A company that surveys supermarket shelves needs a free-roaming shelf-scanning robot. Rounds on foot with a hand scanner are slow, so gaps and wrong prices stay for days. The robot drives along the aisles in opening hours, photographs the shelf on its right and returns to a dock.

Shoppers must notice it and be able to stop it. Staff must be able to push it aside when it is dead. Floors are hard and sometimes wet from mopping, at 15 to 30 °C. The company's small workshop will assemble 50 robots a year and repair them with hand tools. Battery and electronics must be reachable with the robot standing. Clients will want to add sensors later.

| Target | Value |
|---|---|
| Shelf seen, 500 mm beside the robot | floor to 1,650 mm |
| Detail | 0.3 mm a pixel or finer |
| Round | 3,000 m of shelf in 3 h |
| Average power | 105 W at most |
| Travel speed | 0.8 m/s |
| Ramp | 1:12, held without power |
| Square floor edge (accessibility rules) | 6.35 mm, both ways |
| Emergency stop on the level | within 0.5 m |
| Push to move it when dead | 60 N at most |
| Sideways push at 1.5 m without tipping (IEC 62368-1) | 37 N |
| Width, length, height (upright in a van) | 400, 600, 1,750 mm at most |
| Gap in which it turns round | 700 mm |
| Mass (two people lift it) | 35 kg at most |
| Added sensors | 2 kg |
| Existing docks | two sprung contacts 42 mm apart, 288 mm high, for 25.6 V packs |
| Parts cost | $9,000 a robot |

**Design reasoning**

**What a round demands**

3,000 m in 3 h is 0.28 m/s. I scan at 0.4 m/s, which takes 2.1 h and leaves time for turns. The mass budget is 25 kg. The pieces add up to nearer 27.6 kg, so I size the drives for 30 kg, payload included. A 1:12 ramp then pulls with 294 / 12 = 24 N, and rolling adds about 6 N. For strength I take 100 N on each tyre, tripled to 300 N for a bump.

**Three cameras in a fixed column**

With 500 mm between tyre and shelf, the lenses stand about 614 mm from the goods. One 3,840-pixel camera over 1,650 mm gives 0.43 mm a pixel, which is too coarse. Two with 70° lenses see 860 mm each, and their overlap is gone if the robot drifts 25 mm closer. Three, at 350, 890 and 1,430 mm, overlap by 320 mm. A single camera on a lift would have to stop at every bay. The column fits the van upright, so it needs no fold.

**A round nose, with the battery behind**

Two driven wheels turn the robot on the spot. A square nose 360 mm wide and 312 mm ahead of the axle would sweep 2 × √(180² + 312²) = 720 mm, too much for the 700 mm gap. With the nose rounded, the tower's front corners decide, at 627 mm.

The tower stands ahead of the axle and the battery behind it. With the 3.5 kg battery ahead of the axle too, 188 mm further forward, 34 × 188 / 209 = 31 N would move from the tyres to the front castors. The tyres need that grip. The computer lies low, in a bent 5052 cradle.

**Tyres that stay down at a ramp**

Two swivel castors bolted to the chassis in front keep the laser scanner level. With a third one bolted on behind, the tyres would hang about 6.6 mm off the floor at the foot of a 1:12 ramp. So the rear castor sits on a milled 6061 arm under a spring. It has to rise 17.4 × 128 / 209 = 11 mm there, and the arm allows 22 mm going forward and 14 mm backing. The spring presses it down with only about 11 N.

**Hub motors and spring brakes**

Ramp, rolling and 0.5 m/s² of acceleration need 45 N, or 45 × 0.095 / 2 = 2.1 N m a wheel. The ramp at steady speed needs 1.4 N m. A direct-drive hub motor gives 2 N m all day and 5 N m at its peak, and 100 rpm on the 190 mm tyre is 1 m/s. A worm gearmotor would hold the ramp by itself, but staff couldn't push the robot away. I add a 2 N m spring-applied brake to each wheel. Together they give 2 × 2 / 0.095 = 42 N: enough for the 24 N ramp, and they slip under a firm push low at the box.

Each wheel runs on two 6002 bearings on a fixed stainless axle. At the face of its clamp block, 44 mm from the tyre's middle, the bump gives 300 × 44 / 245 mm³ = 54 MPa, against about 240 MPa at yield.

**A base of two plates and a tower of bars**

Chassis and deck are 6 mm 6061 plates, 50 mm apart on six turned posts. Four legs carry the foot plate, from which four uprights of 20 mm slotted 6063 profile rise, tied by twelve cross members. A folded sheet tower would have fewer pieces, but every added sensor would need new holes in the frame. Here it bolts into a slot. Each cross member ends in a housing 0.8 mm deep, so one M5 screw at each end holds it without letting it turn.

**Shapes for fifty a year**

Each $10,000 of moulds would add $200 to every robot of the first year, so none of our own pieces is injection moulded.

- Plates, skins and trim are flat and laser-cut: aluminium, 2 mm ABS, and 3 and 8 mm acrylic.
- Base shell and tray are vacuum-formed ABS. They need draft, so the shell's skirt flares and the tray's wall leans 15°.
- Top cap, foot fairing, ring housing and camera brackets are sintered nylon, which allows tilted pockets and hidden bosses.
- The battery box is bent 5052, powder coated.
- Hubs, axles and blocks are turned or milled, each with its critical seats cut in one setting.

White plates on a charcoal tower and a lit teal ring are there to get the robot noticed; that has to be tried with shoppers.

**Seeing, stopping and wiring**

Motors, brakes, bearings, castors, battery, computer, cameras and sensors are bought. A laser scanner looks through a slit in the nose, one depth camera looks ahead and down, another looks down behind the tower, and small sensors watch the sides and the floor's edge. The stop button is in the roof and is pressed downward, so using it doesn't shove a slim tower. It drops two motor relays in series and closes the brakes. At 1,550 mm children and wheelchair users can't reach it, so a second button must go lower down.

Motor leads leave through the axle's 8 mm bore to a plug beside each wheel. The loom rises through a grommet in the foot plate, then through clips on the rear rungs. Leads to the door hang in loops, so that it can be drawn back before it is unplugged.

**Building and servicing it**

The hub drives are built aside and clamped to the chassis. Then come deck, computer, shell, laser and tray. The tower's front half is fitted with boards and ring while nothing stands behind it. Then the rear uprights are added, and the tower is bolted to its legs, closed with its other cross members and skinned. Box, door, rear plates and lid follow. The battery lifts out under the lid, and the boards lie behind the rear door, which comes off after the two white plates over it, all with the robot standing. A wheel comes out sideways once the tray is off, its lead unplugged and its axle cap unscrewed.

**Check against the brief**

- Shelf view: met, floor to 1,860 mm. Detail: met, 860 / 3,840 = 0.22 mm.
- Round: met if the average power holds and the robot, slowed near people, still averages 0.28 m/s; 384 Wh / 105 W = 3.7 h. Below 105 × 3 / 384 = 82% of its capacity the battery must be replaced.
- Power: to be tested. The listed loads add up to about 79 W, which leaves 26 W for driving, lights, boards and losses.
- Travel speed: met, 0.8 m/s with the cap below; the motors could do 1 m/s.
- Ramp: met by the sums, 42 N of brake against 24 N.
- 6.35 mm edge: to be tested, and marginal. With an estimated 97 N on the front castors it takes 87 N. The motors give 105 N, but grip gives only 0.6 × 162 = 97 N. Backing, it probably needs a run-up at 0.15 m/s. A square 10 mm edge stops it. Larger castors have to be worked out with the wider base.
- Emergency stop: to be tested. 42 N / 30 kg = 1.4 m/s² gives 0.23 m from the capped 0.8 m/s, which leaves 0.34 s for the brakes to close.
- Wet floors, 15 to 30 °C: not shown. It tips at about 3.3 m/s². Without payload the brakes give 42 / 27.6 = 1.5 m/s², so a full stop leaves about 162 × (1 − 1.5 / 3.3) = 88 N on the tyres and needs a grip of 42 / 88 = 0.48. Stop, ramp and edge must be worked out with the tyres' wet grip, as must spray guards for the open wheel arches and the computer's cooling at 30 °C.
- Push when dead: missed at hand height. Low at the box it takes about 48 N along the robot's length, if the brakes slip at their rated 2 N m; high on the tower the same push would tip it. So the brakes need a hand release that closes when let go; pushing then takes only the 6 N of rolling. A grip that staff reach standing, and its pull on both brakes, have to be worked out.
- Sideways push: missed. It tips at about 270 × 108 / (1,500 × 0.88) = 22 N. Ballast alone would bring the robot to 46 kg, over the mass limit. The front castors are as far apart as the narrow tray lets them swing. A wider tray with some ballast is the first change to make, but with the present tyres it would take 37 × 1,500 / 160 = 347 N, or 35.4 kg. The tyres must move outward too. The width limit leaves them (400 − 360) / 2 = 20 mm a side, and then it still takes at least 37 × 1,500 / 180 = 308 N, or 31.4 kg; width, ballast, stopping distance and the edge sum have to be worked out together.
- Size: met as drawn, 360 × 525 × 1,550 mm. Turning gap: met as drawn, 627 mm. The wider tray, the tyres and the contact edge have to stay within both limits.
- Mass: met on the estimate as drawn, 27.6 of 35 kg; with ballast it is at least 31.4 kg before the other changes, to be added up and weighed.
- Added sensors: met for the frame, on the rails' slots inside the skins; a sensor that looks out also needs an opening in the skin. With 2 kg aboard, keep below about 0.95 m/s, since a dead stop at the castors might tip it; to be tested. So the drive board must cap it at 0.8 m/s, which still meets the travel speed; the model allows 1 m/s.
- Docks: met as drawn, with two contact plates centred 42 mm apart and 288 mm high. The contact edge at the tail must not meet the dock before they do; to be checked on a dock.
- Service with the robot standing: met for the battery and the two boards behind the door; missed for the computer, laser scanner and cliff sensor, which come out from below once the tray is off. The computer must move under the lid of a taller battery box; cooling and room for the door have to be worked out. The two sensors need a hatch in the nose. A wheel's outer bearing can be driven out through the 27 mm hole under the hub cap; drawing the inner one, which sits against the seal's seat, with a hand puller has to be tried.
- Cost: not costed; the parts must be priced against the $9,000 before release. Flat laser-cut parts, formed shells, stock profile and bought units serve it.

Also open: the small castors limit thresholds to 0.2 m/s, there is no bumper, and the side sensors miss low objects beside the tyres. A foot or a child's hand could be caught, so a contact edge, low round nose and tail and ahead of and behind each tyre, must trip the stop relays. Its depth and the speed near people have to be worked out together: the brakes, once closed, take 57 mm to stop it from 0.4 m/s, and the turning gap leaves (700 − 627) / 2 = 36 mm.

Eight changes aren't in the model that follows, and all eight hold up its release: the brakes' hand release, the wider base with its ballast and larger castors, the computer's move, the sensors' hatch, the contact edge, the lower stop button, the spray guards and the speed cap.

design.py (build123d, millimetres) builds the pieces and their assembly, and ends with product, the parts list, where each made piece names the folder of its shop programs. Its other words: bodies: what moves as one, the first standing still; joins: how the copies of a body hold; joints: a tree, each at 0 in the pose drawn; stops: copies that meet at the end of a range; rolls: how it runs on the floor; springs: their two ends; cables: drawn only; order: each copy with the way it comes from, and how far; show: about six seconds of the product at work; along: threaded on before the wire is fixed; yearly: how many are made in a year; spec: the ratings, loads, sizes and flows of such a product; drives: what moves each axis; tools: tool points with their payload. Part 1 of 3:

FILE: design.py
"""Shelf-scanning store robot: a camera tower on a base with two hub motors. It faces -y; the wheel axis lies at y = 0."""

import functools
import math

from build123d import *


LOW = (Align.CENTER, Align.CENTER, Align.MIN)
HIGH = (Align.CENTER, Align.CENTER, Align.MAX)
PITCH = {2: 0.4, 3: 0.5, 4: 0.7, 5: 0.8, 6: 1}
CLEAR = {2: 2.4, 3: 3.4, 4: 4.5, 5: 5.5, 6: 6.6}
CSK = 2.24  # head of an ISO 10642 screw, in diameters
BREAK = 0.5  # lead-in chamfers
PLATE, PANEL = 6, 2.5  # chassis, deck and foot plate; laser plate and board carrier
ROOM = 0.5  # between pieces that are cut, bent or printed


def both(*spots):
    """Each spot on the left (+x) and on the right."""
    return [(side * x, y) for x, y in spots for side in (1, -1)]


def around(radius, count, first=0):
    return [(radius * math.cos(a), radius * math.sin(a)) for a in (math.radians(first + k * 360 / count) for k in range(count))]


# Hub drive. z runs outward along the axle from the middle of the tyre, -x is up.
WHEEL_D, WHEEL_W, TYRE_SHOULDER, TRACK = 190, 40, 5, 320
AXLE_Z = WHEEL_D / 2
RIM_D, FLANGE_D, FLANGE_T = 146, 154, 3
CAP_D, CAP_T, CAP_PLAY = 104, 2, 0.6  # a blade in the gap peels the cap off its tape
CAP_FLOOR = WHEEL_W / 2 - CAP_T
BEARING_BORE, BEARING_D, BEARING_W, BOSS_D, KNOCK_OUT_D = 15, 32, 9, 38, 27  # bearing 6002
BEARING_SEAT = BEARING_D - 0.02  # N7: the outer rings turn under the load, so they are tight, and are pressed in first
JOURNAL_D = BEARING_BORE - 0.01  # g6: the inner rings stand still, and slide on by hand
SEAT_IN, SEAT_OUT, SEAT_D, SEAT_GRIP = -11, 3, 18, 0.04  # the room between the bearings, and the axle's collar in it
COLLAR_IN = SEAT_IN + 0.3  # the inner bearing floats; a circlip holds the outer one against the collar, so nothing is shimmed
CIRCLIP_Z, CIRCLIP_D, CIRCLIP_T, CIRCLIP_GROOVE = SEAT_OUT + BEARING_W, 14.3, 1, 1.1  # DIN 471
AXLE_END, AXLE_STEP, AXLE_SHANK_D, AXLE_BORE, AXLE_FLATS = -77, -33, 14.95, 8, 12
AXLE_TIP = 17  # it enters the outer bearing before the magnets reach the stator
LEAD_Z, LEAD_HOLE = -4, 8  # the leads leave the axle's bore here, in glass braid, over deburred edges
PHASE_LEADS, PHASE_D, SENSOR_LEAD, SENSOR_D = [(0, 2.1), *both((2, 0.6))], 1.8, (0, -1.7), 2.5  # three cores of 0.75 mm2 in PTFE, and one cable
PLUG_D, PLUG_L = 8.8, 10  # squeezed by 9%, it seals and grips the leads
KEY_W, KEY_L, KEY_DEPTH, KEYWAY_DEPTH = 4, 10, 2.5, 1.8  # DIN 6885
CARRIER_D, CARRIER_IN, CARRIER_OUT, CARRIER_LIP_D = 69.95, -10, 2, 74
CARRIER_WINDOW, CARRIER_WINDOW_R = 18, 22.5
STATOR_D, STATOR_BORE, STACK_IN, STACK, END_TURNS, SLOTS = 120, 70, -8.5, 12, 4, 27
MAGNET_D, MAGNET_BORE, MAGNET_IN, MAGNET_W = 131.95, 121, -9.5, 14
HUB_BORE, HUB_STEP, HUB_ROOM_D, HUB_FLOOR = 132, MAGNET_IN + MAGNET_W, 128, 14
COVER_FACE, COVER_BOSS, COVER_SPIGOT_D, COVER_LIP_D = -15.5, -30, 131.95, 17
SEAL_D, SEAL_W = 26, 7
COVER_SCREWS = around((RIM_D + HUB_BORE) / 4, 9)
COVER_THREAD = 9
CODE_D, CODE_T, READER_SCREWS, READER_THREAD = 50, 1.5, both((13, -26)), 6
BRAKE_D, BRAKE_FACE, BRAKE_BACK, BRAKE_DISC_D, BRAKE_SQUARE = 76, -21, -40, 62, 32  # a square on the cover's boss turns its disc
BRAKE_SCREWS, BRAKE_PLATE_T, BRAKE_PLATE_D, BRAKE_PLATE_PLAY = around(24, 3, 180), 4, 66, 0.2

# Chassis and deck
CASTOR_D, CASTOR_H, CASTOR_TRAIL, CASTOR_HOLES = 50, 70, 18, 48
CHASSIS_Z = CASTOR_H
CHASSIS_TOP = CHASSIS_Z + PLATE
CHASSIS_R, NOSE_Y, TAIL_Y = 124, -176, 50  # the plan is a slot between these two centres
FRONT_CASTOR_X, FRONT_CASTOR_Y, REAR_CASTOR_Y = 48, -227, 110  # two in front, as far out as the tray lets them swing
FRONT_CASTORS = both((FRONT_CASTOR_X, FRONT_CASTOR_Y))
BLOCK_X, BLOCK_W, BLOCK_L, BLOCK_GAP, BLOCK_SLOT, BLOCK_BREAK = 101, 30, 60, 0.5, 15, 0.3
FLATS_L = BLOCK_W + 1
BLOCK_H = AXLE_Z + AXLE_FLATS / 2 - BLOCK_GAP - CHASSIS_TOP
BLOCK_SCREWS, BLOCK_DOWELS, DOWEL_D, DOWEL_L = both((8, 15), (8, -15)), [(0, 25), (0, -25)], 4, 12
DOWEL_SLOT_W, DOWEL_SLOT_L, DOWEL_SLOT_DEPTH = 4.05, 5, 7  # one dowel places the block; the other stands in a slot and only aims it
AXLE_CAP_L, AXLE_CAP_T = 48, 12
BRAKE_NOTCH_X, BRAKE_NOTCH_L = TRACK / 2 + BRAKE_BACK - ROOM, 74
COUPLER_D, COUPLER_Y, COUPLER_CLIPS = 14, -92, both((111, -102))  # each drive's leads end in a plug beside its wheel
POST_D, POST_H, POST_THREAD, TOWER_LEG_D = 16, 50, 14, 20
DECK_Z = CHASSIS_TOP + POST_H
DECK_TOP = DECK_Z + PLATE
POSTS = both((66, -222), (112, -128), (62, 50))
TOWER_LEGS = both((42, -228), (42, -128))
BEARER_X, BEARER_HOLES = 64, (-42, 4)
BOX_LEGS = both(*((BEARER_X, y) for y in BEARER_HOLES))
DECK_HALF = [(46, -242), (80, -230), (86, -190), (124, -138), (124, -116), (76, -76), (76, 60), (14, 84)]
DECK_WINDOWS = [(0, -178, 130, 44), (0, -60, 72, 98), (0, 20, 96, 24)]  # x, y, width, length

# Sprung arm of the rear castor
PIVOT_Y, PIVOT_Z, PIVOT_D, PIVOT_PLAY, PIVOT_BOSS = 36, 84, 8, 0.04, 16
ARM_LIFT = 13.2  # the castor rises 22 going forward and 14 backing; the foot of a 1:12 ramp takes 11
BUSH_D, BUSH_L, BUSH_FLANGE = 10, 7.5, 15
ARM_T, ARM_NECK, ARM_W, ARM_FLARE, ARM_END = 8, 40, 62, (56, 76), 142
YOKE_W, YOKE_GAP, YOKE_FRONT, YOKE_BAR, YOKE_END, YOKE_SCREWS = 66, 42.4, 3, 25, 45, both((22, 13))
CLIP_D, CLIP_T, CLIP_GROOVE, CLIP_Z, PIN_L = 7, 0.9, 0.95, YOKE_W / 2 + 0.25, 74
SPRING_Y, SPRING_D, SPRING_WIRE, SPRING_FREE, SPRING_SEAT_D, SPRING_SEAT = 72, 20, 2, 59, 21, 2  # 11 N at the castor, so that the tyres keep their load
STOP_D, STOP_SHOULDER, STOP_SLOT_W, STOP_SLOT_L, STOP_SLOT_Y = 15, 16, 9, 12.5, SPRING_Y - 1.25
SPRING_Z = CHASSIS_Z + ARM_T - SPRING_SEAT
STOP_H = DECK_Z - CHASSIS_Z - STOP_SHOULDER

# Computer, in a cradle under the chassis; its fan draws through the wheel arches and blows out at the castor wells
COMPUTER, COMPUTER_Y, COMPUTER_FEET, PORT_Z = (150, 160, 52), -86, 4, 24
COMPUTER_SCREWS = both((50, COMPUTER_Y - 50), (50, COMPUTER_Y + 50))  # VESA 100
CRADLE_T, CRADLE_Z, CRADLE_W, CRADLE_SPAN, CRADLE_L = 2, 34, 160, 202, 120
CRADLE_SCREWS, CRADLE_HOLE = both((92, COMPUTER_Y - 48), (92, COMPUTER_Y + 40)), 6.6  # M5, with room for the bends' scatter
COMPUTER_Z, PLUG_BAY = CRADLE_Z + CRADLE_T, (96, -193)  # the bay's width and front
FAN_W, FAN_T, FAN_SCREWS = 60, 15, both((25, 25), (25, -25))
FAN_Z = COMPUTER_Z + COMPUTER_FEET + COMPUTER[2]

# Base shell. Side profiles of its inside: x, front, back, top, fullness of the front and of the back (2 is a circle).
SHELL_ROWS = [(0, -305, 182, 211, 2.9, 2.3), (45, -297, 174, 209, 2.9, 2.3), (80, -278, 156, 205, 2.7, 2.2), (103, -255, 138, 201, 2.4, 2.1), (120, -228, 122, 197, 2.05, 2.05),
              (132, -196, 110, 195, 1.8, 2), (143, -156, 103, 194, 1.75, 2), (154, -122, 100, 193, 1.85, 2), (167, -104, 98, 193, 2, 2), (182, -98, 98, 193, 2, 2)]
SHELL_T, SHELL_W, SKIRT_Z, FLARE_Z, FLARE = 2.5, 354, 66, 135, 6
RIM_Z = CHASSIS_TOP
SLIT_Z, SLIT_W, SLIT_H = 110, 76, 5
SCALLOP_X, SCALLOP_R, SCALLOP_H = 86, 30, 4
NECK_Y, NECK_W, NECK_L, NECK_R, LEG_HOLE = -178, 108, 124, 12, 19  # openings for the legs
SHELL_SCREWS = {"front": both((90, -238)), "rear": both((76, 120))}
BRACKET_H, BRACKET_LUG = 16, 18
TRAY_R, TRAY_TOP, TRAY_T, TRAY_DRAFT, TRAY_DROP = 130, 74, 2.6, 15, 40
TRAY_FLOOR, TRAY_FILLET, TRAY_INNER_FILLET = 2.75, 11, 7.3  # the sheet thins in the corner and up the wall
TRAY_Z = CHASSIS_Z - TRAY_DROP - TRAY_FLOOR
TRAY_SCREWS, CASTOR_WELL = both((103, -180), (88, 76)), 91
BRAKE_WELL_Z = AXLE_Z - BRAKE_D / 2 - 3  # a notch in each side clears a brake
CASTOR_WELLS = [(FRONT_CASTOR_Y, 2 * FRONT_CASTOR_X, 0), (REAR_CASTOR_Y + 5, 10, 90)]  # y, length, angle; the rear castor swings back as it lifts
CLIFF_NOTCH_Y, CLIFF_NOTCH_D = -273, 32  # in the front well's edge, for the cliff sensor's beam
LIDAR_Y, LIDAR_RISE, LIDAR_SCREWS = -276, 15, both((24, -276))
LIDAR_NOTCH = [(21, -255), (21, -268), (31, -268), (31, -310)]  # the laser comes out downward
LIDAR_PLATE, LIDAR_PLATE_SCREWS = [(46, -260), (46, -284), (22, -296)], both((38, -268))
LIDAR_Z = CHASSIS_Z + LIDAR_RISE

# Boards and their sockets, from each board's middle; they stand in the tower, behind its door
BOARD_T, BOARD_RISE = 1.6, 10
POWER_Z, POWER_W, POWER_L, POWER_HOLES = 660, 160, 98, both((75, 44), (75, -44)) + [(0, 44), (0, -44)]
POWER_SOCKETS = {"battery": (-16, 39), "switch": (-40, 22), "motors": (22, 39), "charger": (-59, 39), "dock": (-58, 8), "stop": (66, -3), "logic": (45, -3),
                 "computer": (-15, -3), "hub": (1, -3), "ring": (12, -3), "lamp": (23, -3), "left brake": (-8, 13), "right brake": (6, 13)}
DRIVE_Z, DRIVE_W, DRIVE_L, DRIVE_HOLES = 450, 98, 112, both((44, 51), (44, -51))
DRIVE_SOCKETS = {"left motor": (30, 48), "right motor": (-30, 48), "left sensors": (10.5, 49), "right sensors": (-10.5, 49),
                 "supply": (29, -47), "logic in": (10, -48), "laser": (-8, -48), "usb": (-26, -48), "guards": (-28, -40)}
BOARD_POSTS = [(y, POWER_Z + x) for x, y in POWER_HOLES] + [(x, DRIVE_Z - y) for x, y in DRIVE_HOLES]
BOARD_CARRIER_HALF = [(69, 384), (69, 410), (52, 427), (52, 703), (69, 720), (69, 746)]
BOARD_CARRIER_WINDOWS = [(DRIVE_Z, 70, 86), (543, 76, 54), (POWER_Z, 70, 128)]  # height, width, length

# Tower
HEIGHT, FRONT, BACK, TOWER_W, SKIN = 1550, -300, -80, 146, 2
SKIN_Z, FOOT_Z, FRAME_TOP = 258, 259, 1505
FOOT_TOP = FOOT_Z + PLATE
SIDE = TOWER_W / 2
BAR, SLOT_W, SLOT_LIP, SLOT_ROOM, SLOT_WALL, SLOT_DEPTH, BAR_CORE, BAR_CORNER = 20, 6.2, 1.6, 11, 3.4, 6, 4.2, 1  # profile 20, slot 6
BAR_THREAD, BAR_COUNTERBORE = 17, 10
HOUSED, HOUSED_W = 0.8, BAR + 0.1  # each cross member ends in a shallow housing across its upright, which locates and clocks it
POLE_X, POLE_FRONT, POLE_BACK = SIDE - SKIN - BAR / 2, FRONT + SKIN + BAR / 2, BACK - SKIN - BAR / 2
POLES = both((POLE_X, POLE_FRONT), (POLE_X, POLE_BACK))
POLE_H, RUNG_L, RAIL_L, TOWER_Y = FRAME_TOP - FOOT_TOP, 2 * (POLE_X + HOUSED) - BAR, POLE_BACK - POLE_FRONT + 2 * HOUSED - BAR, (FRONT + BACK) / 2
RAIL_Z, RUNG_Z = (310, 850, 1390), (560, 1060, 1335)
LOOM_HOLE, LOOM_BORE, GROMMET_HOLE, GROMMET_BORE, GROMMET_Z, BEAK_HOLE_Z = 40, 32, 25, 19, 294, 1474  # each passes a moulded plug
CLIP_X, CLIP_BORE, CLIP_REACH, CLIP_FOOT = 36, 14, 15, 2.6  # the loom climbs through a clip on each rear rung
CLIP_SCREWS = [(CLIP_X - CLIP_REACH, z) for z in RUNG_Z]
REAR_SCREWS, REAR_PLATE_SCREWS = both((POLE_X, 1230), (POLE_X, 1470)), both(*((POLE_X, z) for z in (345, 780, 820, 1030)))
REAR_SLOT = 5.4  # the rear skin and plates grow more than the frame
DOOR_Z, DOOR_TOP, SEAM = 335, 800, 1  # the door comes off above the box
SWITCH_Z, SWITCH_CUT, CHARGE_Z = 470, (22, 28.7), 410
STOP_BUTTON_Y, STOP_PAD_Z, STOP_PAD_T, STOP_PAD_D = -180, 1511, 4, 60  # in the roof behind the crest: pressed down, it neither shoves nor tips the robot
ANTENNA, ANTENNA_Z = (20, 100, 1.5), 1200  # inside the plastic side skins, midway between the uprights
BOARD_CARRIER_Y, BOARD_CARRIER_SCREWS = POLE_FRONT + BAR / 2, both((POLE_X, 397), (POLE_X, 733))
BOARD_Y = BOARD_CARRIER_Y + PANEL + BOARD_RISE
CREST_Y, ROOF_Y, ROOF_Z, BEAK_Y, ROOF_WALL, ROOF_FLOOR = -258, -222, 1516, -24, 3, 6
FAIRING_LOW, FAIRING_HIGH, FAIRING_T, FAIRING_GAP = (160, 140, 168, 28), (FOOT_Z, 116, 132, 16), 2.5, 1  # height, width, length, corner
FAIRING_SCREWS = both((50, NECK_Y - 20), (50, NECK_Y + 20))
GUARD_D, GUARD_L, GUARD_X, GUARD_Z, GUARD_TILT = 12, 20, 63.5, 223, 10  # a sensor in each side of the fairing looks over the shell at the room that the nose sweeps

# White plates: outlines and windows as (x, z) on the front and (y, z) on the sides
TRUSS_T, CHEEK_T, TIP_R = 3, 8, 1
EDGE, WAIST, SHOULDER_Z, FOOT_TIP_Z = SIDE + CHEEK_T, 22, 1134, 172
TRUSS_TOP = [(EDGE, SHOULDER_Z), (57, SHOULDER_Z), (WAIST, 947)]
TRUSS_FOOT = [(WAIST, SKIN_Z), (50, 192), (74, FOOT_TIP_Z), (EDGE, FOOT_TIP_Z)]
PANE_IN, PANE_OUT = 37, 63
TRUSS_WINDOWS = [[(43, 982), (PANE_OUT, 982), (PANE_OUT, 937), (PANE_IN, 946)],
                 *([(PANE_IN, a), (PANE_OUT, b), (PANE_OUT, c), (PANE_IN, d)] for a, b, c, d in ((918, 903, 862, 849), (825, 829, 745, 764), (727, 719, 685, 680), (657, 661, 546, 571)))]
REAR_WINDOWS = TRUSS_WINDOWS[:2] + TRUSS_WINDOWS[3:]  # closed over the door's upper seam, for the screws
STRIP_FRONT, STRIP_BACK, BAND_FRONT, BAND_BACK, HEM_Z = -178, -99, -258, -198, 262
UPPER_CHEEK = [(FRONT, HEIGHT), (CREST_Y, HEIGHT), (ROOF_Y, ROOF_Z), (BEAK_Y, ROOF_Z), (BEAK_Y, FRAME_TOP), (-70, 1477), (BACK, 1400), (BACK, SHOULDER_Z),
               (STRIP_BACK, SHOULDER_Z), (STRIP_BACK, 1479), (STRIP_FRONT, 1458), (STRIP_FRONT, 1119), (-254, 933), (FRONT, 933)]
CHEEK_WINDOWS = [*([(BAND_FRONT, a), (BAND_BACK, b), (BAND_BACK, c), (BAND_FRONT, d)] for a, b, c, d in ((1434, 1448, 1378, 1394), (1369, 1355, 1297, 1259), (1218, 1232, 1118, 1135))),
                 [(BAND_FRONT, 1101), (-209, 1086), (BAND_FRONT, 970)]]
LOWER_CHEEK = [(BACK, 648), (-166, 617), (-166, 270), (FRONT, 212), (FRONT, FOOT_TIP_Z), (-150, 248), (-115, HEM_Z), (BACK, HEM_Z)]
SIDE_SKIN = [(FRONT + SKIN, 198), (-150, HEM_Z), (BACK - SKIN, HEM_Z), (BACK - SKIN, FRAME_TOP), (FRONT + SKIN, FRAME_TOP)]

# Light ring and cameras
RING_Z, RING_D, RING_BORE, RING_PLAY, BACKER_D, BACKER_BORE = 1400, 90, 80, 0.3, 98, 74
RING_BOARD_D, RING_BOARD_BORE, RING_BOARD_Y, RING_HOLE_R, RING_SOCKET = 98, 58, -287, 34, (0, -37)
HOUSING_T, HOUSING_W, HOUSING_TOP, HOUSING_SCREWS = 4, 96, 1466, both((34, RUNG_Z[2]))
HOUSING_Y, RING_TURN = POLE_FRONT + BAR / 2, 60
RING_HOLES, RING_POSTS, RING_PLUG = around(RING_HOLE_R, 3, 90), around(RING_HOLE_R, 3, 90 + RING_TURN), around(-RING_SOCKET[1], 1, RING_TURN - 90)[0]
EYE_Y, EYE_Z, EYE_TILT, EYE_W, EYE_DEEP, EYE_SCREWS = -271, 1422, 40, 42, 23, both((10, 0))  # front depth camera: it sees the floor from 0.65 m ahead
BEAK_EYE_Y, BEAK_EYE_Z, BEAK_TILT, BEAK_EYE, BEAK_SCREWS = -54, 1498, 25, (124, 29, 26), both((47.5, 0))  # rear depth camera
# The shelf cameras stand in portrait, 70 degrees high: from 610 away they see from the floor to 1850, and overlap by a third.
MOUNT_L, MOUNT_WALL = 74, 4  # a bracket's tongue lies in its rail's slot, and its end butts on an upright
CAMERAS = [(POLE_FRONT + (BAR + MOUNT_L) / 2, RAIL_Z[0]), *((POLE_BACK - (BAR + MOUNT_L) / 2, z) for z in RAIL_Z[1:])]  # y, and the rail that carries it
CAMERA_RISE, CAMERA_W, CAMERA_X, LENS_D, LENS_L, PORT_D, WINDOW_D, WINDOW_T = 40, 29, -30, 32, 36, 40, 50, 2
CAMERA_SCREWS, MOUNT_SCREWS, MOUNT_T = [(CAMERA_X + 6, 0), (CAMERA_X + 24, 0)], [(-POLE_X, 22), (-POLE_X, -22)], 4
USB_HUB, USB_HUB_SCREWS, HUB_LANE = (26, 110, 40), (TOWER_Y - 62, TOWER_Y + 62), RAIL_Z[1] + 55  # leads turn down into it from this height

# Rear box
BOX_W, BOX_FRONT, BOX_BACK, BOX_Z, BOX_H, BOX_T = 190, -60, 204, 246, 82, 1.5
BOX_IN = BOX_W - 2 * BOX_T
BOX_LIP_W = BOX_IN - 0.2  # the lid's sides spring over the lips
BOX_LIP, BOX_LIP_BACK, CLINCH_HOLE, LID_HOLE, LID_SCREWS = 18, 14, 4.2, 4, [(y, BOX_Z + 11) for y in (-30, 174)]
PLINTH_FRONT, PLINTH_BACK, PLINTH_H = -78, 14, 20
BEARER, BEARER_FRONT, BEARER_END = 16, -52, 200  # two square bars carry the floor
BEARER_Z = BOX_Z - BOX_T - BEARER
VENT_D = 6
VENTS = [(20 * (i - 3.5 + row % 2 / 2), BOX_FRONT + 24 + 24 * row) for row in range(10) for i in range(8 - row % 2)]
GILL_W, GILL_L, GILLS = 4, 46, [(152 + 8 * k, BOX_Z + 48) for k in range(6)]
LAMP_X, LAMP_Z, LAMP_D = 79, 278, 8
BATTERY_W, BATTERY_L, BATTERY_H, BATTERY_Y = 165, 181, 77, 102  # behind the wheel axis, it brings the robot's weight onto the tyres
NEST_T, PAD_T, PAD_W, PAD_Y = 12, 3, 14, [BOX_FRONT + 36 + 24 * row for row in (3, 7)]  # foam round it, and between the lid's vents above it, squeezed by a third
DOCK, DOCK_Z, DOCK_SCREWS, DOCK_HOLE = (90, 30, 8), BOX_Z + 42, both((34, 0)), 12  # charging contacts on the box's back


# Features that several pieces share

def turned(*outline):
    """A body of revolution about z, from its (radius, z) corners."""
    with BuildPart() as body:
        with BuildSketch(Plane.XZ):
            Polygon(*outline, align=None)
        revolve(axis=Axis.Z)
    return body.part


def drill_depth(size, depth):
    return depth + 3 * PITCH[size]


def tapped(size, depth):
    """A blind tapped hole that goes down from z = 0, with the drill's run-out and point."""
    core, floor = (size - PITCH[size]) / 2, drill_depth(size, depth)
    return turned((0, 0), (size / 2, 0), (size / 2, -depth), (core, -depth), (core, -floor), (0, -floor - 0.6 * core))


def sunk(size, depth=PLATE):
    """A countersunk clearance hole that goes down from z = 0."""
    head, hole = CSK * size / 2, CLEAR[size] / 2
    return turned((0, 0), (head, 0), (hole, hole - head), (hole, -depth), (0, -depth))


def cut_out(outline, windows=(), radius=TIP_R):
    """A flat outline with its windows, all corners rounded."""
    with BuildSketch() as shape:
        Polygon(*outline, align=None)
        for window in windows:
            Polygon(*window, align=None, mode=Mode.SUBTRACT)
        fillet(shape.vertices(), radius)
    return shape.sketch


def mirrored(half):
    """An outline from the corners of its left half."""
    return half + [(-x, y) for x, y in half[::-1]]


def channel(width, height, wall):
    """A U of sheet, open upward, bent at a radius of one thickness."""
    with BuildSketch() as section:
        with Locations((0, height)):
            RectangleRounded(width, 2 * height, 2 * wall)
            RectangleRounded(width - 2 * wall, 2 * (height - wall), wall, mode=Mode.SUBTRACT)
            Rectangle(width, height, align=(Align.CENTER, Align.MIN), mode=Mode.SUBTRACT)
    return section.sketch


def hat(height):
    """The section of the cradle: a U with a flange outward on each leg."""
    inner, span = CRADLE_W / 2 - CRADLE_T, CRADLE_SPAN / 2
    with BuildSketch() as section:
        with BuildLine():
            FilletPolyline((-span, height - CRADLE_T / 2), (-inner - CRADLE_T / 2, height - CRADLE_T / 2), (-inner - CRADLE_T / 2, CRADLE_T / 2),
                           (inner + CRADLE_T / 2, CRADLE_T / 2), (inner + CRADLE_T / 2, height - CRADLE_T / 2), (span, height - CRADLE_T / 2), radius=1.5 * CRADLE_T)
        trace(line_width=CRADLE_T)
    return section.sketch


def tilted(y, z, angle):
    """The place of a depth camera: its back lies on z = 0 and it looks along -z, turned by the angle from straight down."""
    return Pos(0, y, z) * Rot(angle, 0, 0)


EYE = tilted(EYE_Y, EYE_Z, EYE_TILT - 90) * Pos(0, 0, EYE_DEEP)
BEAK = tilted(BEAK_EYE_Y, BEAK_EYE_Z, BEAK_TILT)
FLIP = Rot(180, 0, 0)
GUARDS = [Pos(0, NECK_Y) * Rot(0, 0, turn) * Pos(GUARD_X, 0, GUARD_Z) * Rot(0, 90 + GUARD_TILT, 0) for turn in (0, 180)]  # each looks along its z


# Hub drive

def make_axle():
    shank, seat, collar = AXLE_SHANK_D / 2, JOURNAL_D / 2, (SEAT_D + SEAT_GRIP) / 2
    with BuildPart() as axle:
        add(turned((0, AXLE_END), (shank - BREAK, AXLE_END), (shank, AXLE_END + BREAK), (shank, AXLE_STEP - 1), (seat, AXLE_STEP), (seat, COLLAR_IN), (collar, COLLAR_IN),
                   (collar, SEAT_OUT - BREAK), (collar - BREAK, SEAT_OUT), (seat, SEAT_OUT), (seat, AXLE_TIP - BREAK), (seat - BREAK, AXLE_TIP), (0, AXLE_TIP)))
        add(turned((0, AXLE_END), (AXLE_BORE / 2, AXLE_END), (AXLE_BORE / 2, 0), (0, 0.3 * AXLE_BORE)), mode=Mode.SUBTRACT)
        with Locations((0, 0, CIRCLIP_Z)):
            add(make_ring(SEAT_D, CIRCLIP_D, CIRCLIP_GROOVE), mode=Mode.SUBTRACT)
        with Locations((-AXLE_FLATS, 0, BLOCK_X - TRACK / 2)):  # the ends of the upper flat stand clear of its cap, and keep the wheel from pulling out
            Box(AXLE_FLATS, 20, FLATS_L, mode=Mode.SUBTRACT)
        with Locations((AXLE_FLATS, 0, BRAKE_BACK)):  # the lower flat is the brake plate's shoulder, and runs out so that the wheel pulls out sideways
            Box(AXLE_FLATS, 20, BRAKE_BACK - AXLE_END, align=HIGH, mode=Mode.SUBTRACT)
        with Locations(Pos(0, 0, LEAD_Z) * Rot(90, 0, 0)):
            Hole(LEAD_HOLE / 2)
        with BuildSketch(Plane.YZ.offset(KEY_DEPTH - SEAT_D / 2)):
            with Locations((0, LEAD_Z)):
                SlotOverall(KEY_L, KEY_W, rotation=90)
        extrude(amount=-KEY_W, mode=Mode.SUBTRACT)
    return axle.part


def make_stator_carrier():
    """The key takes the motor's torque; the light press only keeps it in place between the bearings."""
    seat, lip, bore = CARRIER_D / 2, CARRIER_LIP_D / 2, SEAT_D / 2
    with BuildPart() as carrier:
        add(turned((bore + BREAK, CARRIER_IN), (lip, CARRIER_IN), (lip, STACK_IN), (seat, STACK_IN), (seat, CARRIER_OUT - BREAK), (seat - BREAK, CARRIER_OUT),
                   (bore, CARRIER_OUT), (bore, CARRIER_IN + BREAK)))
        with PolarLocations(CARRIER_WINDOW_R, 4):
            Hole(CARRIER_WINDOW / 2)
        with Locations(Pos(0, 0, LEAD_Z) * Rot(90, 0, 0)):
            Hole(LEAD_HOLE / 2)
        Box(bore + KEYWAY_DEPTH, KEY_W, 40, align=(Align.MAX, Align.CENTER, Align.CENTER), mode=Mode.SUBTRACT)
        with Locations(*(Pos(x, y, CARRIER_IN) * FLIP for x, y in READER_SCREWS)):
            add(tapped(2, READER_THREAD), mode=Mode.SUBTRACT)
    return carrier.part


def make_wheel_hub():
    """Through the hole under its cap the axle is pushed out of it."""
    face, inner, rim, seat, cap = WHEEL_W / 2, FLANGE_T - WHEEL_W / 2, RIM_D / 2, BEARING_SEAT / 2, CAP_D / 2
    with BuildPart() as hub:
        add(turned((KNOCK_OUT_D / 2, CAP_FLOOR), (cap, CAP_FLOOR), (cap, face - BREAK), (cap + BREAK, face),
                   (FLANGE_D / 2 - BREAK, face), (FLANGE_D / 2, face - BREAK), (FLANGE_D / 2, face - FLANGE_T), (rim, face - FLANGE_T), (rim, inner + BREAK), (rim - BREAK, inner),
                   (HUB_BORE / 2 + 0.3, inner), (HUB_BORE / 2, inner + 0.3), (HUB_BORE / 2, HUB_STEP), (HUB_ROOM_D / 2, HUB_STEP), (HUB_ROOM_D / 2, HUB_FLOOR),
                   (BOSS_D / 2, HUB_FLOOR), (BOSS_D / 2, HUB_STEP), (seat + BREAK, HUB_STEP), (seat, HUB_STEP + BREAK), (seat, CIRCLIP_Z),
                   (KNOCK_OUT_D / 2, CIRCLIP_Z)))
        with Locations(*(Pos(x, y, inner) * FLIP for x, y in COVER_SCREWS)):
            add(tapped(3, COVER_THREAD), mode=Mode.SUBTRACT)
    return hub.part


def make_hub_cover():
    face, inner, boss, seat, spigot = -WHEEL_W / 2, FLANGE_T - WHEEL_W / 2, BOSS_D / 2, BEARING_SEAT / 2, COVER_SPIGOT_D / 2
    step = SEAT_IN - BEARING_W
    with BuildPart() as cover:
        add(turned((COVER_LIP_D / 2, COVER_BOSS), (boss - BREAK, COVER_BOSS), (boss, COVER_BOSS + BREAK), (boss, face), (FLANGE_D / 2 - BREAK, face), (FLANGE_D / 2, face + BREAK),
                   (FLANGE_D / 2, inner), (spigot, inner), (spigot, COVER_FACE - 0.3), (spigot - 0.3, COVER_FACE), (boss, COVER_FACE), (boss, SEAT_IN - BREAK), (boss - BREAK, SEAT_IN),
                   (seat + BREAK, SEAT_IN), (seat, SEAT_IN - BREAK), (seat, step), (SEAL_D / 2, step), (SEAL_D / 2, COVER_BOSS + 1), (COVER_LIP_D / 2, COVER_BOSS + 1)))
        with BuildSketch(Plane.XY.offset(BRAKE_FACE)):
            Circle(BOSS_D)
            Rectangle(BRAKE_SQUARE, BRAKE_SQUARE, mode=Mode.SUBTRACT)
        extrude(amount=COVER_BOSS - BRAKE_FACE, mode=Mode.SUBTRACT)
        with Locations(*COVER_SCREWS):
            Hole(CLEAR[3] / 2)
    return cover.part


def make_hub_cap():
    return disc(CAP_D - CAP_PLAY, CAP_T)


def brake_plate_blank():
    """Its hole has a flat for the axle; its straight edge lies on the chassis, and takes the brake's torque."""
    with BuildSketch() as blank:
        Circle(BRAKE_PLATE_D / 2)
        with Locations((AXLE_Z - CHASSIS_TOP - BRAKE_PLATE_PLAY, 0)):
            Rectangle(BRAKE_PLATE_D, BRAKE_PLATE_D, align=(Align.MIN, Align.CENTER), mode=Mode.SUBTRACT)
        fillet(blank.vertices(), 2)
        with BuildSketch(mode=Mode.SUBTRACT):
            Circle(AXLE_SHANK_D / 2 + BRAKE_PLATE_PLAY)
            with Locations((AXLE_FLATS / 2 + BRAKE_PLATE_PLAY, 0)):
                Rectangle(AXLE_FLATS, 20, align=(Align.MIN, Align.CENTER), mode=Mode.SUBTRACT)
    return blank.sketch


def make_brake_plate():
    with BuildPart() as plate:
        extrude(brake_plate_blank(), amount=BRAKE_PLATE_T)
        with Locations(*(Pos(x, y) * FLIP for x, y in BRAKE_SCREWS)):
            add(sunk(4), mode=Mode.SUBTRACT)
    return plate.part


def make_brake_body():
    """Coil body, armature and end plate; three sleeves join them round the disc."""
    outside, clear = BRAKE_D / 2, BOSS_D / 2 + 2
    with BuildPart() as body:
        add(turned((10, BRAKE_BACK), (outside, BRAKE_BACK), (outside, BRAKE_FACE - 8), (outside - 1, BRAKE_FACE - 8), (outside - 1, BRAKE_FACE - 5), (clear, BRAKE_FACE - 5),
                   (clear, COVER_BOSS - 1), (10, COVER_BOSS - 1)))
        with Locations((0, 0, BRAKE_FACE - 2)):
            add(make_ring(BRAKE_D, 2 * clear, 2))
        with Locations(*((x, y, BRAKE_FACE - 5) for x, y in around(outside - 3.8, 3))):
            Cylinder(2.5, 3, align=LOW)
        with Locations(*((x, y, BRAKE_BACK) for x, y in BRAKE_SCREWS)):
            Cylinder(4 / 2, 8, align=LOW, mode=Mode.SUBTRACT)
    return body.part


def make_brake_disc():
    with BuildPart() as lining:
        with BuildSketch(Plane.XY.offset(BRAKE_FACE - 4.95)):
            Circle(BRAKE_DISC_D / 2)
            RectangleRounded(BRAKE_SQUARE + 0.1, BRAKE_SQUARE + 0.1, 3, mode=Mode.SUBTRACT)
        extrude(amount=2.9)
    return lining.part


def make_tyre():
    with BuildPart() as tyre:
        Cylinder(WHEEL_D / 2, WHEEL_W)
        fillet(tyre.edges().filter_by(GeomType.CIRCLE), TYRE_SHOULDER)
        Hole(RIM_D / 2 + 0.05)
        with Locations((0, 0, (WHEEL_W - FLANGE_T) / 2), (0, 0, (FLANGE_T - WHEEL_W) / 2)):
            Cylinder(FLANGE_D / 2 + 0.1, FLANGE_T, mode=Mode.SUBTRACT)
    return tyre.part


def make_stator():
    """Laminations with their wound teeth; three Hall sensors lie between the teeth."""
    with BuildPart() as stator:
        with BuildSketch(Plane.XY.offset(STACK_IN)):
            Circle(STATOR_D / 2)
            Circle(STATOR_BORE / 2, mode=Mode.SUBTRACT)
            with PolarLocations(STATOR_D / 2, SLOTS, 180 / SLOTS):
                Rectangle(6, 2.5, mode=Mode.SUBTRACT)
        extrude(amount=STACK)
        with BuildSketch(Plane.XY.offset(STACK_IN - END_TURNS)):
            with PolarLocations(48, SLOTS):
                Rectangle(16, 8.5)
        extrude(amount=STACK + 2 * END_TURNS)
    return stator.part


def make_ring(outside, bore, height):
    with BuildPart() as ring:
        Cylinder(outside / 2, height, align=LOW)
        Hole(bore / 2)
    return ring.part


def make_shaft_seal():
    with BuildPart() as seal:
        add(turned((8.6, 0), (SEAL_D / 2, 0), (SEAL_D / 2, SEAL_W - BREAK), (SEAL_D / 2 - BREAK, SEAL_W), (11.6, SEAL_W), (11.6, 1.8), (9.8, 1.8), (9.8, 6), (8.4, 6),
                   (BEARING_BORE / 2, 5), (BEARING_BORE / 2, 4.6), (8.6, 2)))
    return seal.part


def make_lead_plug():
    with BuildPart() as plug:
        add(turned((0, 0), (PLUG_D / 2, 0), (PLUG_D / 2, PLUG_L - 1.5), (AXLE_BORE / 2 - 0.2, PLUG_L), (0, PLUG_L)))
        for spots, diameter in ((PHASE_LEADS, PHASE_D), ([SENSOR_LEAD], SENSOR_D)):
            with Locations(*spots):
                Hole(diameter / 2)
    return plug.part


def make_key():
    with BuildPart() as key:
        with BuildSketch():
            SlotOverall(KEY_L, KEY_W)
        extrude(amount=KEY_W)
    return key.part


def make_encoder_reader():
    with BuildPart() as reader:
        with Locations((0, -25.5, 0)):
            Box(32, 11, BOARD_T, align=HIGH)
        with Locations((0, -22.5, 0)):
            Box(6.5, 4.5, 3.4, align=HIGH)
        with Locations(*READER_SCREWS):
            Hole(CLEAR[2] / 2)
    return reader.part


# Chassis

def castor_screws(*castors):
    return [(x + a, y + b) for x, y in castors for a, b in both((CASTOR_HOLES / 2, -CASTOR_HOLES / 2), (CASTOR_HOLES / 2, CASTOR_HOLES / 2))]


def on_blocks(spots):
    return [(side * BLOCK_X + x, y) for side in (1, -1) for x, y in spots]


ARM_SCREWS = castor_screws((0, REAR_CASTOR_Y))
CHASSIS_SUNK = [*POSTS, *YOKE_SCREWS, *on_blocks(BLOCK_SCREWS)]
CHASSIS_TAPPED = {6: castor_screws(*FRONT_CASTORS), 5: CRADLE_SCREWS, 4: TRAY_SCREWS + LIDAR_PLATE_SCREWS, 3: COUPLER_CLIPS}


def chassis_blank():
    neck, wide, front = ARM_NECK / 2 + 3, ARM_W / 2 + 4, YOKE_BAR - 1
    with BuildSketch() as blank:
        with Locations((0, (NOSE_Y + TAIL_Y) / 2)):
            SlotCenterToCenter(TAIL_Y - NOSE_Y, 2 * CHASSIS_R, rotation=90)
        side, ahead, behind = COMPUTER[0] / 2 + 2, COMPUTER_Y - COMPUTER[1] / 2 - 2, COMPUTER_Y + COMPUTER[1] / 2 + 2
        add(cut_out(mirrored([(PLUG_BAY[0] / 2, PLUG_BAY[1]), (PLUG_BAY[0] / 2, ahead), (side, ahead), (side, behind)]), radius=3), mode=Mode.SUBTRACT)
        with Locations(*both((BRAKE_NOTCH_X + 10, 0))):
            RectangleRounded(20, BRAKE_NOTCH_L, 3, mode=Mode.SUBTRACT)
        half = [(neck, front), (neck, ARM_FLARE[0] - 4), (wide, ARM_FLARE[1] - 4), (wide, ARM_END + 14)]
        add(cut_out(mirrored(half), radius=4), mode=Mode.SUBTRACT)
        add(cut_out(mirrored(LIDAR_NOTCH), radius=4), mode=Mode.SUBTRACT)
        with Locations(*SHELL_SCREWS["front"], *SHELL_SCREWS["rear"]):
            Circle(CLEAR[4] / 2, mode=Mode.SUBTRACT)
    return blank.sketch


def make_chassis():
    with BuildPart() as chassis:
        extrude(chassis_blank(), amount=PLATE)
        with Locations(*(Pos(x, y) * FLIP for x, y in CHASSIS_SUNK)):
            add(sunk(6), mode=Mode.SUBTRACT)
        for size, spots in CHASSIS_TAPPED.items():
            with Locations(*spots):
                Hole(size / 2)
        with Locations(*on_blocks(BLOCK_DOWELS)):
            Hole(DOWEL_D / 2)
    return chassis.part


def make_laser_plate():
    with BuildPart() as plate:
        extrude(cut_out(mirrored(LIDAR_PLATE), radius=4), amount=PANEL, dir=(0, 0, 1))
        for spots, size in ((LIDAR_SCREWS, 3), (LIDAR_PLATE_SCREWS, 4)):
            with Locations(*spots):
                Hole(CLEAR[size] / 2)
    return plate.part


def deck_blank():
    with BuildSketch() as blank:
        add(cut_out(mirrored(DECK_HALF), radius=8))
        for x, y, width, length in DECK_WINDOWS:
            with Locations((x, y)):
                RectangleRounded(width, length, 8, mode=Mode.SUBTRACT)
    return blank.sketch


def make_deck():
    with BuildPart() as deck:
        extrude(deck_blank(), amount=PLATE)
        with Locations(*((x, y, PLATE) for x, y in [*POSTS, (0, SPRING_Y)])):
            add(sunk(6), mode=Mode.SUBTRACT)
        with Locations(*(Pos(x, y) * FLIP for x, y in TOWER_LEGS + BOX_LEGS)):
            add(sunk(6), mode=Mode.SUBTRACT)
    return deck.part


def post(diameter, height):
    """A round post, tapped M6 at both ends."""
    with BuildPart() as body:
        Cylinder(diameter / 2, height, align=LOW)
        chamfer(body.edges().filter_by(GeomType.CIRCLE), BREAK)
        with Locations(Pos(0, 0, height), FLIP):
            add(tapped(6, POST_THREAD), mode=Mode.SUBTRACT)
    return body.part


def make_deck_post():
    return post(POST_D, POST_H)


def make_tower_leg():
    return post(TOWER_LEG_D, FOOT_Z - DECK_TOP)


def make_box_leg():
    return post(POST_D, BEARER_Z - DECK_TOP)


def make_stop_post():
    """It guides the spring, and its end stops the arm's lift."""
    return post(STOP_D, STOP_H)


def make_axle_block():
    with BuildPart() as block:
        Box(BLOCK_W, BLOCK_L, BLOCK_H, align=LOW)
        with Locations((0, 0, AXLE_Z - AXLE_FLATS / 2 - CHASSIS_TOP)):
            Box(BLOCK_W, BLOCK_SLOT, AXLE_FLATS, align=LOW, mode=Mode.SUBTRACT)
        chamfer(block.edges().filter_by(Axis.X).group_by(Axis.Z)[-1], BLOCK_BREAK)
        with Locations(*BLOCK_SCREWS):
            Hole(CLEAR[6] / 2)
        with Locations(BLOCK_DOWELS[0]):
            Hole(DOWEL_D / 2)
        with BuildSketch():
            with Locations(BLOCK_DOWELS[1]):
                SlotOverall(DOWEL_SLOT_L, DOWEL_SLOT_W, rotation=90)
        extrude(amount=DOWEL_SLOT_DEPTH, mode=Mode.SUBTRACT)
    return block.part


def make_axle_cap():
    """Its screws come up through chassis and block."""
    with BuildPart() as cap:
        Box(BLOCK_W, AXLE_CAP_L, AXLE_CAP_T, align=LOW)
        with Locations(*BLOCK_SCREWS):
            Hole(6 / 2)
    return cap.part


def arm_plan():
    half = [(ARM_NECK / 2, PIVOT_Y - PIVOT_BOSS / 2), (ARM_NECK / 2, ARM_FLARE[0]), (ARM_W / 2, ARM_FLARE[1]), (ARM_W / 2, ARM_END)]
    with BuildSketch() as plan:
        Polygon(*mirrored(half), align=None)
        fillet(plan.vertices().filter_by_position(Axis.Y, ARM_FLARE[0], ARM_END), 8)
    return plan.sketch


def make_castor_arm():
    pivot = PIVOT_Z - CHASSIS_Z
    with BuildPart() as arm:
        extrude(arm_plan(), amount=ARM_T)
        with Locations((0, PIVOT_Y, 0)):
            Box(ARM_NECK, PIVOT_BOSS, pivot + PIVOT_BOSS / 2, align=LOW)
        with Locations(Pos(0, PIVOT_Y, pivot) * Rot(0, 90, 0)):
            Hole(BUSH_D / 2)
        with Locations((0, SPRING_Y, ARM_T)):
            Hole(SPRING_SEAT_D / 2, SPRING_SEAT)
        with BuildSketch():
            with Locations((0, STOP_SLOT_Y)):
                SlotOverall(STOP_SLOT_L, STOP_SLOT_W, rotation=90)
        extrude(amount=ARM_T, mode=Mode.SUBTRACT)
        with Locations(*ARM_SCREWS):
            Hole(6 / 2)
    return arm.part


def yoke_plan():
    with BuildSketch() as plan:
        with Locations((0, (YOKE_FRONT + YOKE_END) / 2)):
            RectangleRounded(YOKE_W, YOKE_END - YOKE_FRONT, 1.5)
        with Locations((0, YOKE_END)):
            RectangleRounded(YOKE_GAP, 2 * (YOKE_END - YOKE_BAR), 3.5, mode=Mode.SUBTRACT)
    return plan.sketch


def make_pivot_yoke():
    with BuildPart() as yoke:
        extrude(yoke_plan(), amount=PIVOT_BOSS)
        with Locations(Pos(0, PIVOT_Y, PIVOT_Z - CHASSIS_TOP) * Rot(0, 90, 0)):
            Hole(PIVOT_D / 2)
        with Locations(*YOKE_SCREWS):
            Hole(6 / 2)
    return yoke.part


def make_pivot_pin():
    with BuildPart() as pin:
        Cylinder((PIVOT_D - PIVOT_PLAY) / 2, PIN_L)
        chamfer(pin.edges().filter_by(GeomType.CIRCLE), BREAK)
        with Locations(Pos(0, 0, CLIP_Z), FLIP * Pos(0, 0, CLIP_Z)):  # grooves for DIN 6799
            add(make_ring(PIVOT_D + 1, CLIP_D, CLIP_GROOVE), mode=Mode.SUBTRACT)
    return pin.part


def make_arm_spring():
    return make_ring(SPRING_D, SPRING_D - 2 * SPRING_WIRE, DECK_Z - SPRING_Z)


def make_computer_cradle():
    with BuildPart() as cradle:
        with BuildSketch(Plane.XZ.offset(-COMPUTER_Y)):
            add(hat(CHASSIS_Z - CRADLE_Z))
        extrude(amount=CRADLE_L / 2, both=True)
        for spots, diameter in ((CRADLE_SCREWS, CRADLE_HOLE), (COMPUTER_SCREWS, CLEAR[4])):
            with Locations(*spots):
                Hole(diameter / 2)
    return cradle.part


def make_board_carrier():
    with BuildPart() as carrier:
        with BuildSketch():
            add(cut_out(mirrored(BOARD_CARRIER_HALF), radius=4))
            for z, width, length in BOARD_CARRIER_WINDOWS:
                with Locations((0, z)):
                    RectangleRounded(width, length, 8, mode=Mode.SUBTRACT)
            with Locations(*BOARD_POSTS, *BOARD_CARRIER_SCREWS):
                Circle(CLEAR[3] / 2, mode=Mode.SUBTRACT)
        extrude(amount=PANEL)
    return carrier.part


def board(width, length, holes):
    with BuildPart() as bare:
        with BuildSketch():
            RectangleRounded(width, length, 3)
            with Locations(*holes):
                Circle(3.2 / 2, mode=Mode.SUBTRACT)
        extrude(amount=BOARD_T)
    return bare.part


def make_power_board():
    return board(POWER_W, POWER_L, POWER_HOLES)


def make_drive_board():
    return board(DRIVE_W, DRIVE_L, DRIVE_HOLES)


# Shell and tray

def shell_profile(x, front, back, top, full_front, full_back):
    """Points from the front skirt over the crown to the back skirt; the skirt flares for draft."""
    def quarter(reach, full):
        spots = [(reach, SKIRT_Z)]
        for k in range(9):
            c, s = abs(math.cos(k * math.pi / 16)), math.sin(k * math.pi / 16)
            r = (c ** full + s ** full) ** (-1 / full)
            spots.append((reach * r * c, AXLE_Z + (top - AXLE_Z) * r * s))
        return [Vector(x, y + math.copysign(FLARE, reach) * (max(FLARE_Z - z, 0) / (FLARE_Z - SKIRT_Z)) ** 2, z) for y, z in spots]
    return quarter(front, full_front) + quarter(back, full_back)[-2::-1]


@functools.cache
def shell_inside():
    rows = [(-x, *rest) for x, *rest in SHELL_ROWS[:0:-1]] + SHELL_ROWS
    return Face.make_surface_from_array_of_points([shell_profile(*row) for row in rows], tol=0.3, min_deg=3, max_deg=3)


@functools.cache
def shell_room():
    """All that lies under the shell."""
    return Solid.extrude(shell_inside(), (0, 0, -200)) & Pos(0, 0, SKIRT_Z + 2) * Solid.make_box(SHELL_W + 8, 800, 200, Plane((-SHELL_W / 2 - 4, -400, 0)))


def make_base_shell():
    with BuildPart() as shell:
        add(Solid.thicken(shell_inside(), SHELL_T))
        with Locations((0, 0, RIM_Z)):
            Box(SHELL_W, 800, 200, align=LOW, mode=Mode.INTERSECT)
        with BuildSketch(Plane.XY.offset(DECK_TOP)):
            with Locations((0, NECK_Y)):
                RectangleRounded(NECK_W, NECK_L, NECK_R)
            with Locations(*BOX_LEGS):
                Circle(LEG_HOLE / 2)
        extrude(amount=100, mode=Mode.SUBTRACT)
        with BuildSketch(Plane.XZ.offset(220)):  # the laser's slit, and a scallop at each front corner
            with Locations((0, SLIT_Z)):
                SlotOverall(SLIT_W, SLIT_H)
            with Locations(*both((SCALLOP_X, RIM_Z + SCALLOP_H - SCALLOP_R))):
                Circle(SCALLOP_R)
        extrude(amount=120, mode=Mode.SUBTRACT)
    return shell.part


def shell_bracket(screws, centre, way):
    """A band that is bonded inside the shell's rim, with two lugs that sit on the chassis."""
    y = screws[0][1]
    with BuildPart() as bracket:
        with BuildSketch(Plane.XY.offset(RIM_Z)):
            with Locations((0, y + way * 50)):
                Rectangle(2 * screws[0][0] + BRACKET_LUG, 100)
            with Locations((0, centre)):
                Circle(CHASSIS_R - 2, mode=Mode.SUBTRACT)
            with Locations(*((x, y + way * 40) for x, _ in screws)):
                SlotCenterToCenter(80, BRACKET_LUG, rotation=90)
        extrude(amount=BRACKET_H)
        add(shell_room(), mode=Mode.INTERSECT)
        with Locations(*((x, y, RIM_Z) for x, y in screws)):
            Hole(5 / 2, depth=11)  # for heat-set inserts M4
        if way < 0:
            with Locations(*((x, y, RIM_Z) for x, y in both((SCALLOP_X, -280)))):  # clear of the scallops
                Box(SCALLOP_R, 56, SCALLOP_H, align=LOW, mode=Mode.SUBTRACT)
    return bracket.part


def make_front_shell_bracket():
    return shell_bracket(SHELL_SCREWS["front"], NOSE_Y, -1)


def make_rear_shell_bracket():
    return shell_bracket(SHELL_SCREWS["rear"], TAIL_Y, 1)


def tray_body(inset, top=TRAY_TOP):
    """The tray's outside, or with an inset its room."""
    draft = math.radians(TRAY_DRAFT)
    radius = TRAY_R - inset / math.cos(draft) + (top - TRAY_TOP) * math.tan(draft)
    with BuildPart() as body:
        with BuildSketch(Plane.XY.offset(top)):
            with Locations((0, (NOSE_Y + TAIL_Y) / 2)):
                SlotCenterToCenter(TAIL_Y - NOSE_Y, 2 * radius, rotation=90)
        extrude(amount=TRAY_Z + (TRAY_FLOOR if inset else 0) - top, taper=TRAY_DRAFT)
        fillet(body.edges().group_by(Axis.Z)[0], TRAY_INNER_FILLET if inset else TRAY_FILLET)
    return body.part

def make_lower_tray():
    with BuildPart() as tray:
        add(tray_body(0))
        add(tray_body(TRAY_T, TRAY_TOP + 1), mode=Mode.SUBTRACT)
        with BuildSketch():
            for y, length, angle in CASTOR_WELLS:
                with Locations((0, y)):
                    SlotCenterToCenter(length, CASTOR_WELL, rotation=angle)
            with Locations((0, CLIFF_NOTCH_Y)):
                Circle(CLIFF_NOTCH_D / 2)
        extrude(amount=TRAY_TOP, mode=Mode.SUBTRACT)
        with Locations(*TRAY_SCREWS):
            Hole(CLEAR[5] / 2)
        with Locations((0, 0, BRAKE_WELL_Z)):
            Box(TRACK, BRAKE_NOTCH_L, TRAY_TOP, align=LOW, mode=Mode.SUBTRACT)
    return tray.part


def make_foot_fairing():
    with BuildPart() as fairing:
        for inset, mode in ((0, Mode.ADD), (FAIRING_T, Mode.SUBTRACT)):
            for z, width, length, corner in (FAIRING_LOW, FAIRING_HIGH):
                with BuildSketch(Plane.XY.offset(z)):
                    with Locations((0, NECK_Y)):
                        RectangleRounded(width - 2 * inset, length - 2 * inset, corner - inset)
            loft(ruled=True, mode=mode)
        with BuildSketch(Plane.XY.offset(FOOT_Z)):
            with Locations(*((x + math.copysign(1.5, x), y) for x, y in FAIRING_SCREWS)):
                RectangleRounded(13, 10, 2)
        extrude(amount=-10)
        with Locations(*((x, y, FOOT_Z) for x, y in FAIRING_SCREWS)):
            Hole(4 / 2, depth=12)  # for heat-set inserts M3
        with Locations(*GUARDS):
            Cylinder(GUARD_D / 2 + FAIRING_T, 12, align=HIGH)
            Cylinder(GUARD_D / 2 + 0.2, 2 * GUARD_L, mode=Mode.SUBTRACT)
        add(Pos(0, 0, SHELL_T + FAIRING_GAP + 0.5) * shell_room(), mode=Mode.SUBTRACT)
    return fairing.part


# Tower frame

def bar_outline():
    """The corners of the 20 x 20 profile with its four slots."""
    half = BAR / 2
    flank = [(half - BAR_CORNER, half), (SLOT_W / 2, half), (SLOT_W / 2, half - SLOT_LIP), (SLOT_ROOM / 2, half - SLOT_LIP), (SLOT_ROOM / 2, half - SLOT_WALL),
             (SLOT_ROOM / 2 - SLOT_DEPTH + SLOT_WALL, half - SLOT_DEPTH)]
    side = mirrored(flank)
    return side + [(-y, x) for x, y in side] + [(-x, -y) for x, y in side] + [(y, -x) for x, y in side]


def bar(length):
    with BuildPart() as body:
        with BuildSketch():
            Polygon(*bar_outline(), align=None)
            Circle(BAR_CORE / 2, mode=Mode.SUBTRACT)
        extrude(amount=length)
        with Locations((0, 0, 0), (0, 0, length - BAR_THREAD)):
            Cylinder(5 / 2, BAR_THREAD, align=LOW, mode=Mode.SUBTRACT)
    return body.part


def upright_holes(hand):
    """Height and outward direction of each cross member's screw."""
    return [(z - FOOT_TOP, (0, -1, 0)) for z in RAIL_Z] + [(z - FOOT_TOP, (hand, 0, 0)) for z in RUNG_Z]


def upright(hand):
    with BuildPart() as body:
        add(bar(POLE_H))
        with Locations(*(Plane(Vector(0, 0, z) + Vector(out) * BAR / 2, z_dir=out).location for z, out in upright_holes(hand))):
            CounterBoreHole(CLEAR[5] / 2, BAR_COUNTERBORE / 2, SLOT_DEPTH, depth=BAR)
        with Locations(*(Vector(0, 0, z) - Vector(out) * (1.5 * BAR - HOUSED) for z, out in upright_holes(hand))):
            Box(2 * BAR, 2 * BAR, HOUSED_W, mode=Mode.SUBTRACT)
    return body.part


def make_left_upright():
    return upright(1)


def make_right_upright():
    return upright(-1)


def make_rung():
    return bar(RUNG_L)


def make_rail():
    return bar(RAIL_L)


def foot_blank():
    with BuildSketch() as blank:
        with Locations((0, TOWER_Y)):
            RectangleRounded(TOWER_W - 2 * (SKIN + ROOM), BACK - FRONT - 2 * (SKIN + ROOM), 2)
        with Locations((0, NECK_Y)):
            Circle(LOOM_HOLE / 2, mode=Mode.SUBTRACT)
    return blank.sketch


def make_foot_plate():
    with BuildPart() as plate:
        extrude(foot_blank(), amount=PLATE)
        with Locations(*(Pos(x, y) * FLIP for x, y in POLES)):
            add(sunk(5), mode=Mode.SUBTRACT)
        with Locations(*((x, y, PLATE) for x, y in TOWER_LEGS)):
            add(sunk(6), mode=Mode.SUBTRACT)
        with Locations(*FAIRING_SCREWS):
            Hole(CLEAR[3] / 2)
    return plate.part


def make_top_cap():
    """It ties the uprights, and holds the stop button between two ribs and the rear depth camera under its beak."""
    front, wall = FRONT + SKIN, ROOF_WALL
    with BuildPart() as cap:
        with BuildSketch(Plane.YZ):
            Polygon((front, FRAME_TOP), (BEAK_Y, FRAME_TOP), (BEAK_Y, ROOF_Z), (ROOF_Y, ROOF_Z), (CREST_Y, HEIGHT), (front, HEIGHT), align=None)
        extrude(amount=SIDE - ROOM, both=True)
        with BuildSketch(Plane.YZ):
            Polygon((front + wall, FRAME_TOP), (BACK - 6, FRAME_TOP), (BACK - 6, ROOF_Z - wall), (ROOF_Y - 1, ROOF_Z - wall), (CREST_Y - 1, HEIGHT - wall), (front + wall, HEIGHT - wall), align=None)
        extrude(amount=SIDE - wall, both=True, mode=Mode.SUBTRACT)
        for x, y in POLES:
            with Locations((x, y, FRAME_TOP)):
                Box(BAR, BAR, (HEIGHT if y == POLE_FRONT else ROOF_Z) - FRAME_TOP, align=LOW)
        with Locations(*((x, y, FRAME_TOP + ROOF_FLOOR) for x, y in POLES)):
            Hole(CLEAR[5] / 2)
            Cylinder(11 / 2, HEIGHT - FRAME_TOP, align=LOW, mode=Mode.SUBTRACT)
        with Locations(*((0, STOP_BUTTON_Y + way * STOP_PAD_D / 2, FRAME_TOP) for way in (1, -1))):
            Box(2 * (SIDE - wall), wall, ROOF_Z - FRAME_TOP, align=LOW)
        with Locations((0, STOP_BUTTON_Y, STOP_PAD_Z - STOP_PAD_T)):
            Cylinder(STOP_PAD_D / 2 + wall, ROOF_Z - STOP_PAD_Z + STOP_PAD_T, align=LOW)
        with Locations((0, STOP_BUTTON_Y, ROOF_Z)):
            CounterBoreHole(22.3 / 2, STOP_PAD_D / 2, ROOF_Z - STOP_PAD_Z)
        with Locations(BEAK):
            with Locations(*BEAK_SCREWS):
                Box(16, 16, 11, align=LOW)
            Box(BEAK_EYE[0] + 1, BEAK_EYE[1] + 1, 10, align=HIGH, mode=Mode.SUBTRACT)
            with Locations(*((x, y, 4) for x, y in BEAK_SCREWS)):
                Hole(CLEAR[4] / 2)
                Cylinder(9 / 2, 30, align=LOW, mode=Mode.SUBTRACT)
    return cap.part


# Skins and plates, flat: x is across or along the tower, y is the height

def skin_blank(bottom, top, holes=()):
    with BuildSketch() as blank:
        add(cut_out([(-SIDE, bottom), (SIDE, bottom), (SIDE, top), (-SIDE, top)]))
        for x, z, diameter in holes:
            with Locations((x, z)):
                Circle(diameter / 2, mode=Mode.SUBTRACT)
    return blank.sketch


def make_front_skin():
    with BuildPart() as skin:
        extrude(skin_blank(SKIN_Z, HEIGHT, [(0, RING_Z, RING_D + RING_PLAY)]), amount=SKIN)
    return skin.part


def make_rear_skin():
    with BuildPart() as skin:
        with BuildSketch():
            add(skin_blank(DOOR_TOP + SEAM, FRAME_TOP, [(0, BEAK_HOLE_Z, GROMMET_HOLE)]))
            with Locations(*((x, z) for x, z in REAR_SCREWS + REAR_PLATE_SCREWS if z > DOOR_TOP)):
                SlotOverall(REAR_SLOT, CLEAR[3], rotation=90, mode=Mode.SUBTRACT)
        extrude(amount=SKIN)
    return skin.part


def make_service_door():
    """It carries main switch and charge socket, and covers boards, fuses and plugs."""
    with BuildPart() as door:
        with BuildSketch():
            add(skin_blank(DOOR_Z, DOOR_TOP, [(0, CHARGE_Z, 16.2), *((x, z, CLEAR[3]) for x, z in REAR_PLATE_SCREWS if z < DOOR_TOP)]))
            with Locations((0, SWITCH_Z)):
                Rectangle(*SWITCH_CUT, mode=Mode.SUBTRACT)
        extrude(amount=SKIN)
    return door.part


def make_rear_sill():
    with BuildPart() as sill:
        extrude(skin_blank(HEM_Z, DOOR_Z - SEAM, [(0, GROMMET_Z, GROMMET_HOLE)]), amount=SKIN)
    return sill.part


def make_left_skin():
    with BuildPart() as skin:
        extrude(cut_out(SIDE_SKIN), amount=SKIN, dir=(0, 0, 1))
    return skin.part


def make_right_skin():
    """It faces the shelf, and has the three camera ports."""
    with BuildPart() as skin:
        extrude(cut_out(SIDE_SKIN), amount=SKIN, dir=(0, 0, 1))
        with Locations(*((y, z + CAMERA_RISE) for y, z in CAMERAS)):
            Hole(PORT_D / 2)
    return skin.part


def make_front_plate():
    with BuildPart() as plate:
        extrude(cut_out(TRUSS_TOP + TRUSS_FOOT, TRUSS_WINDOWS), amount=TRUSS_T, dir=(0, 0, 1))
    return plate.part
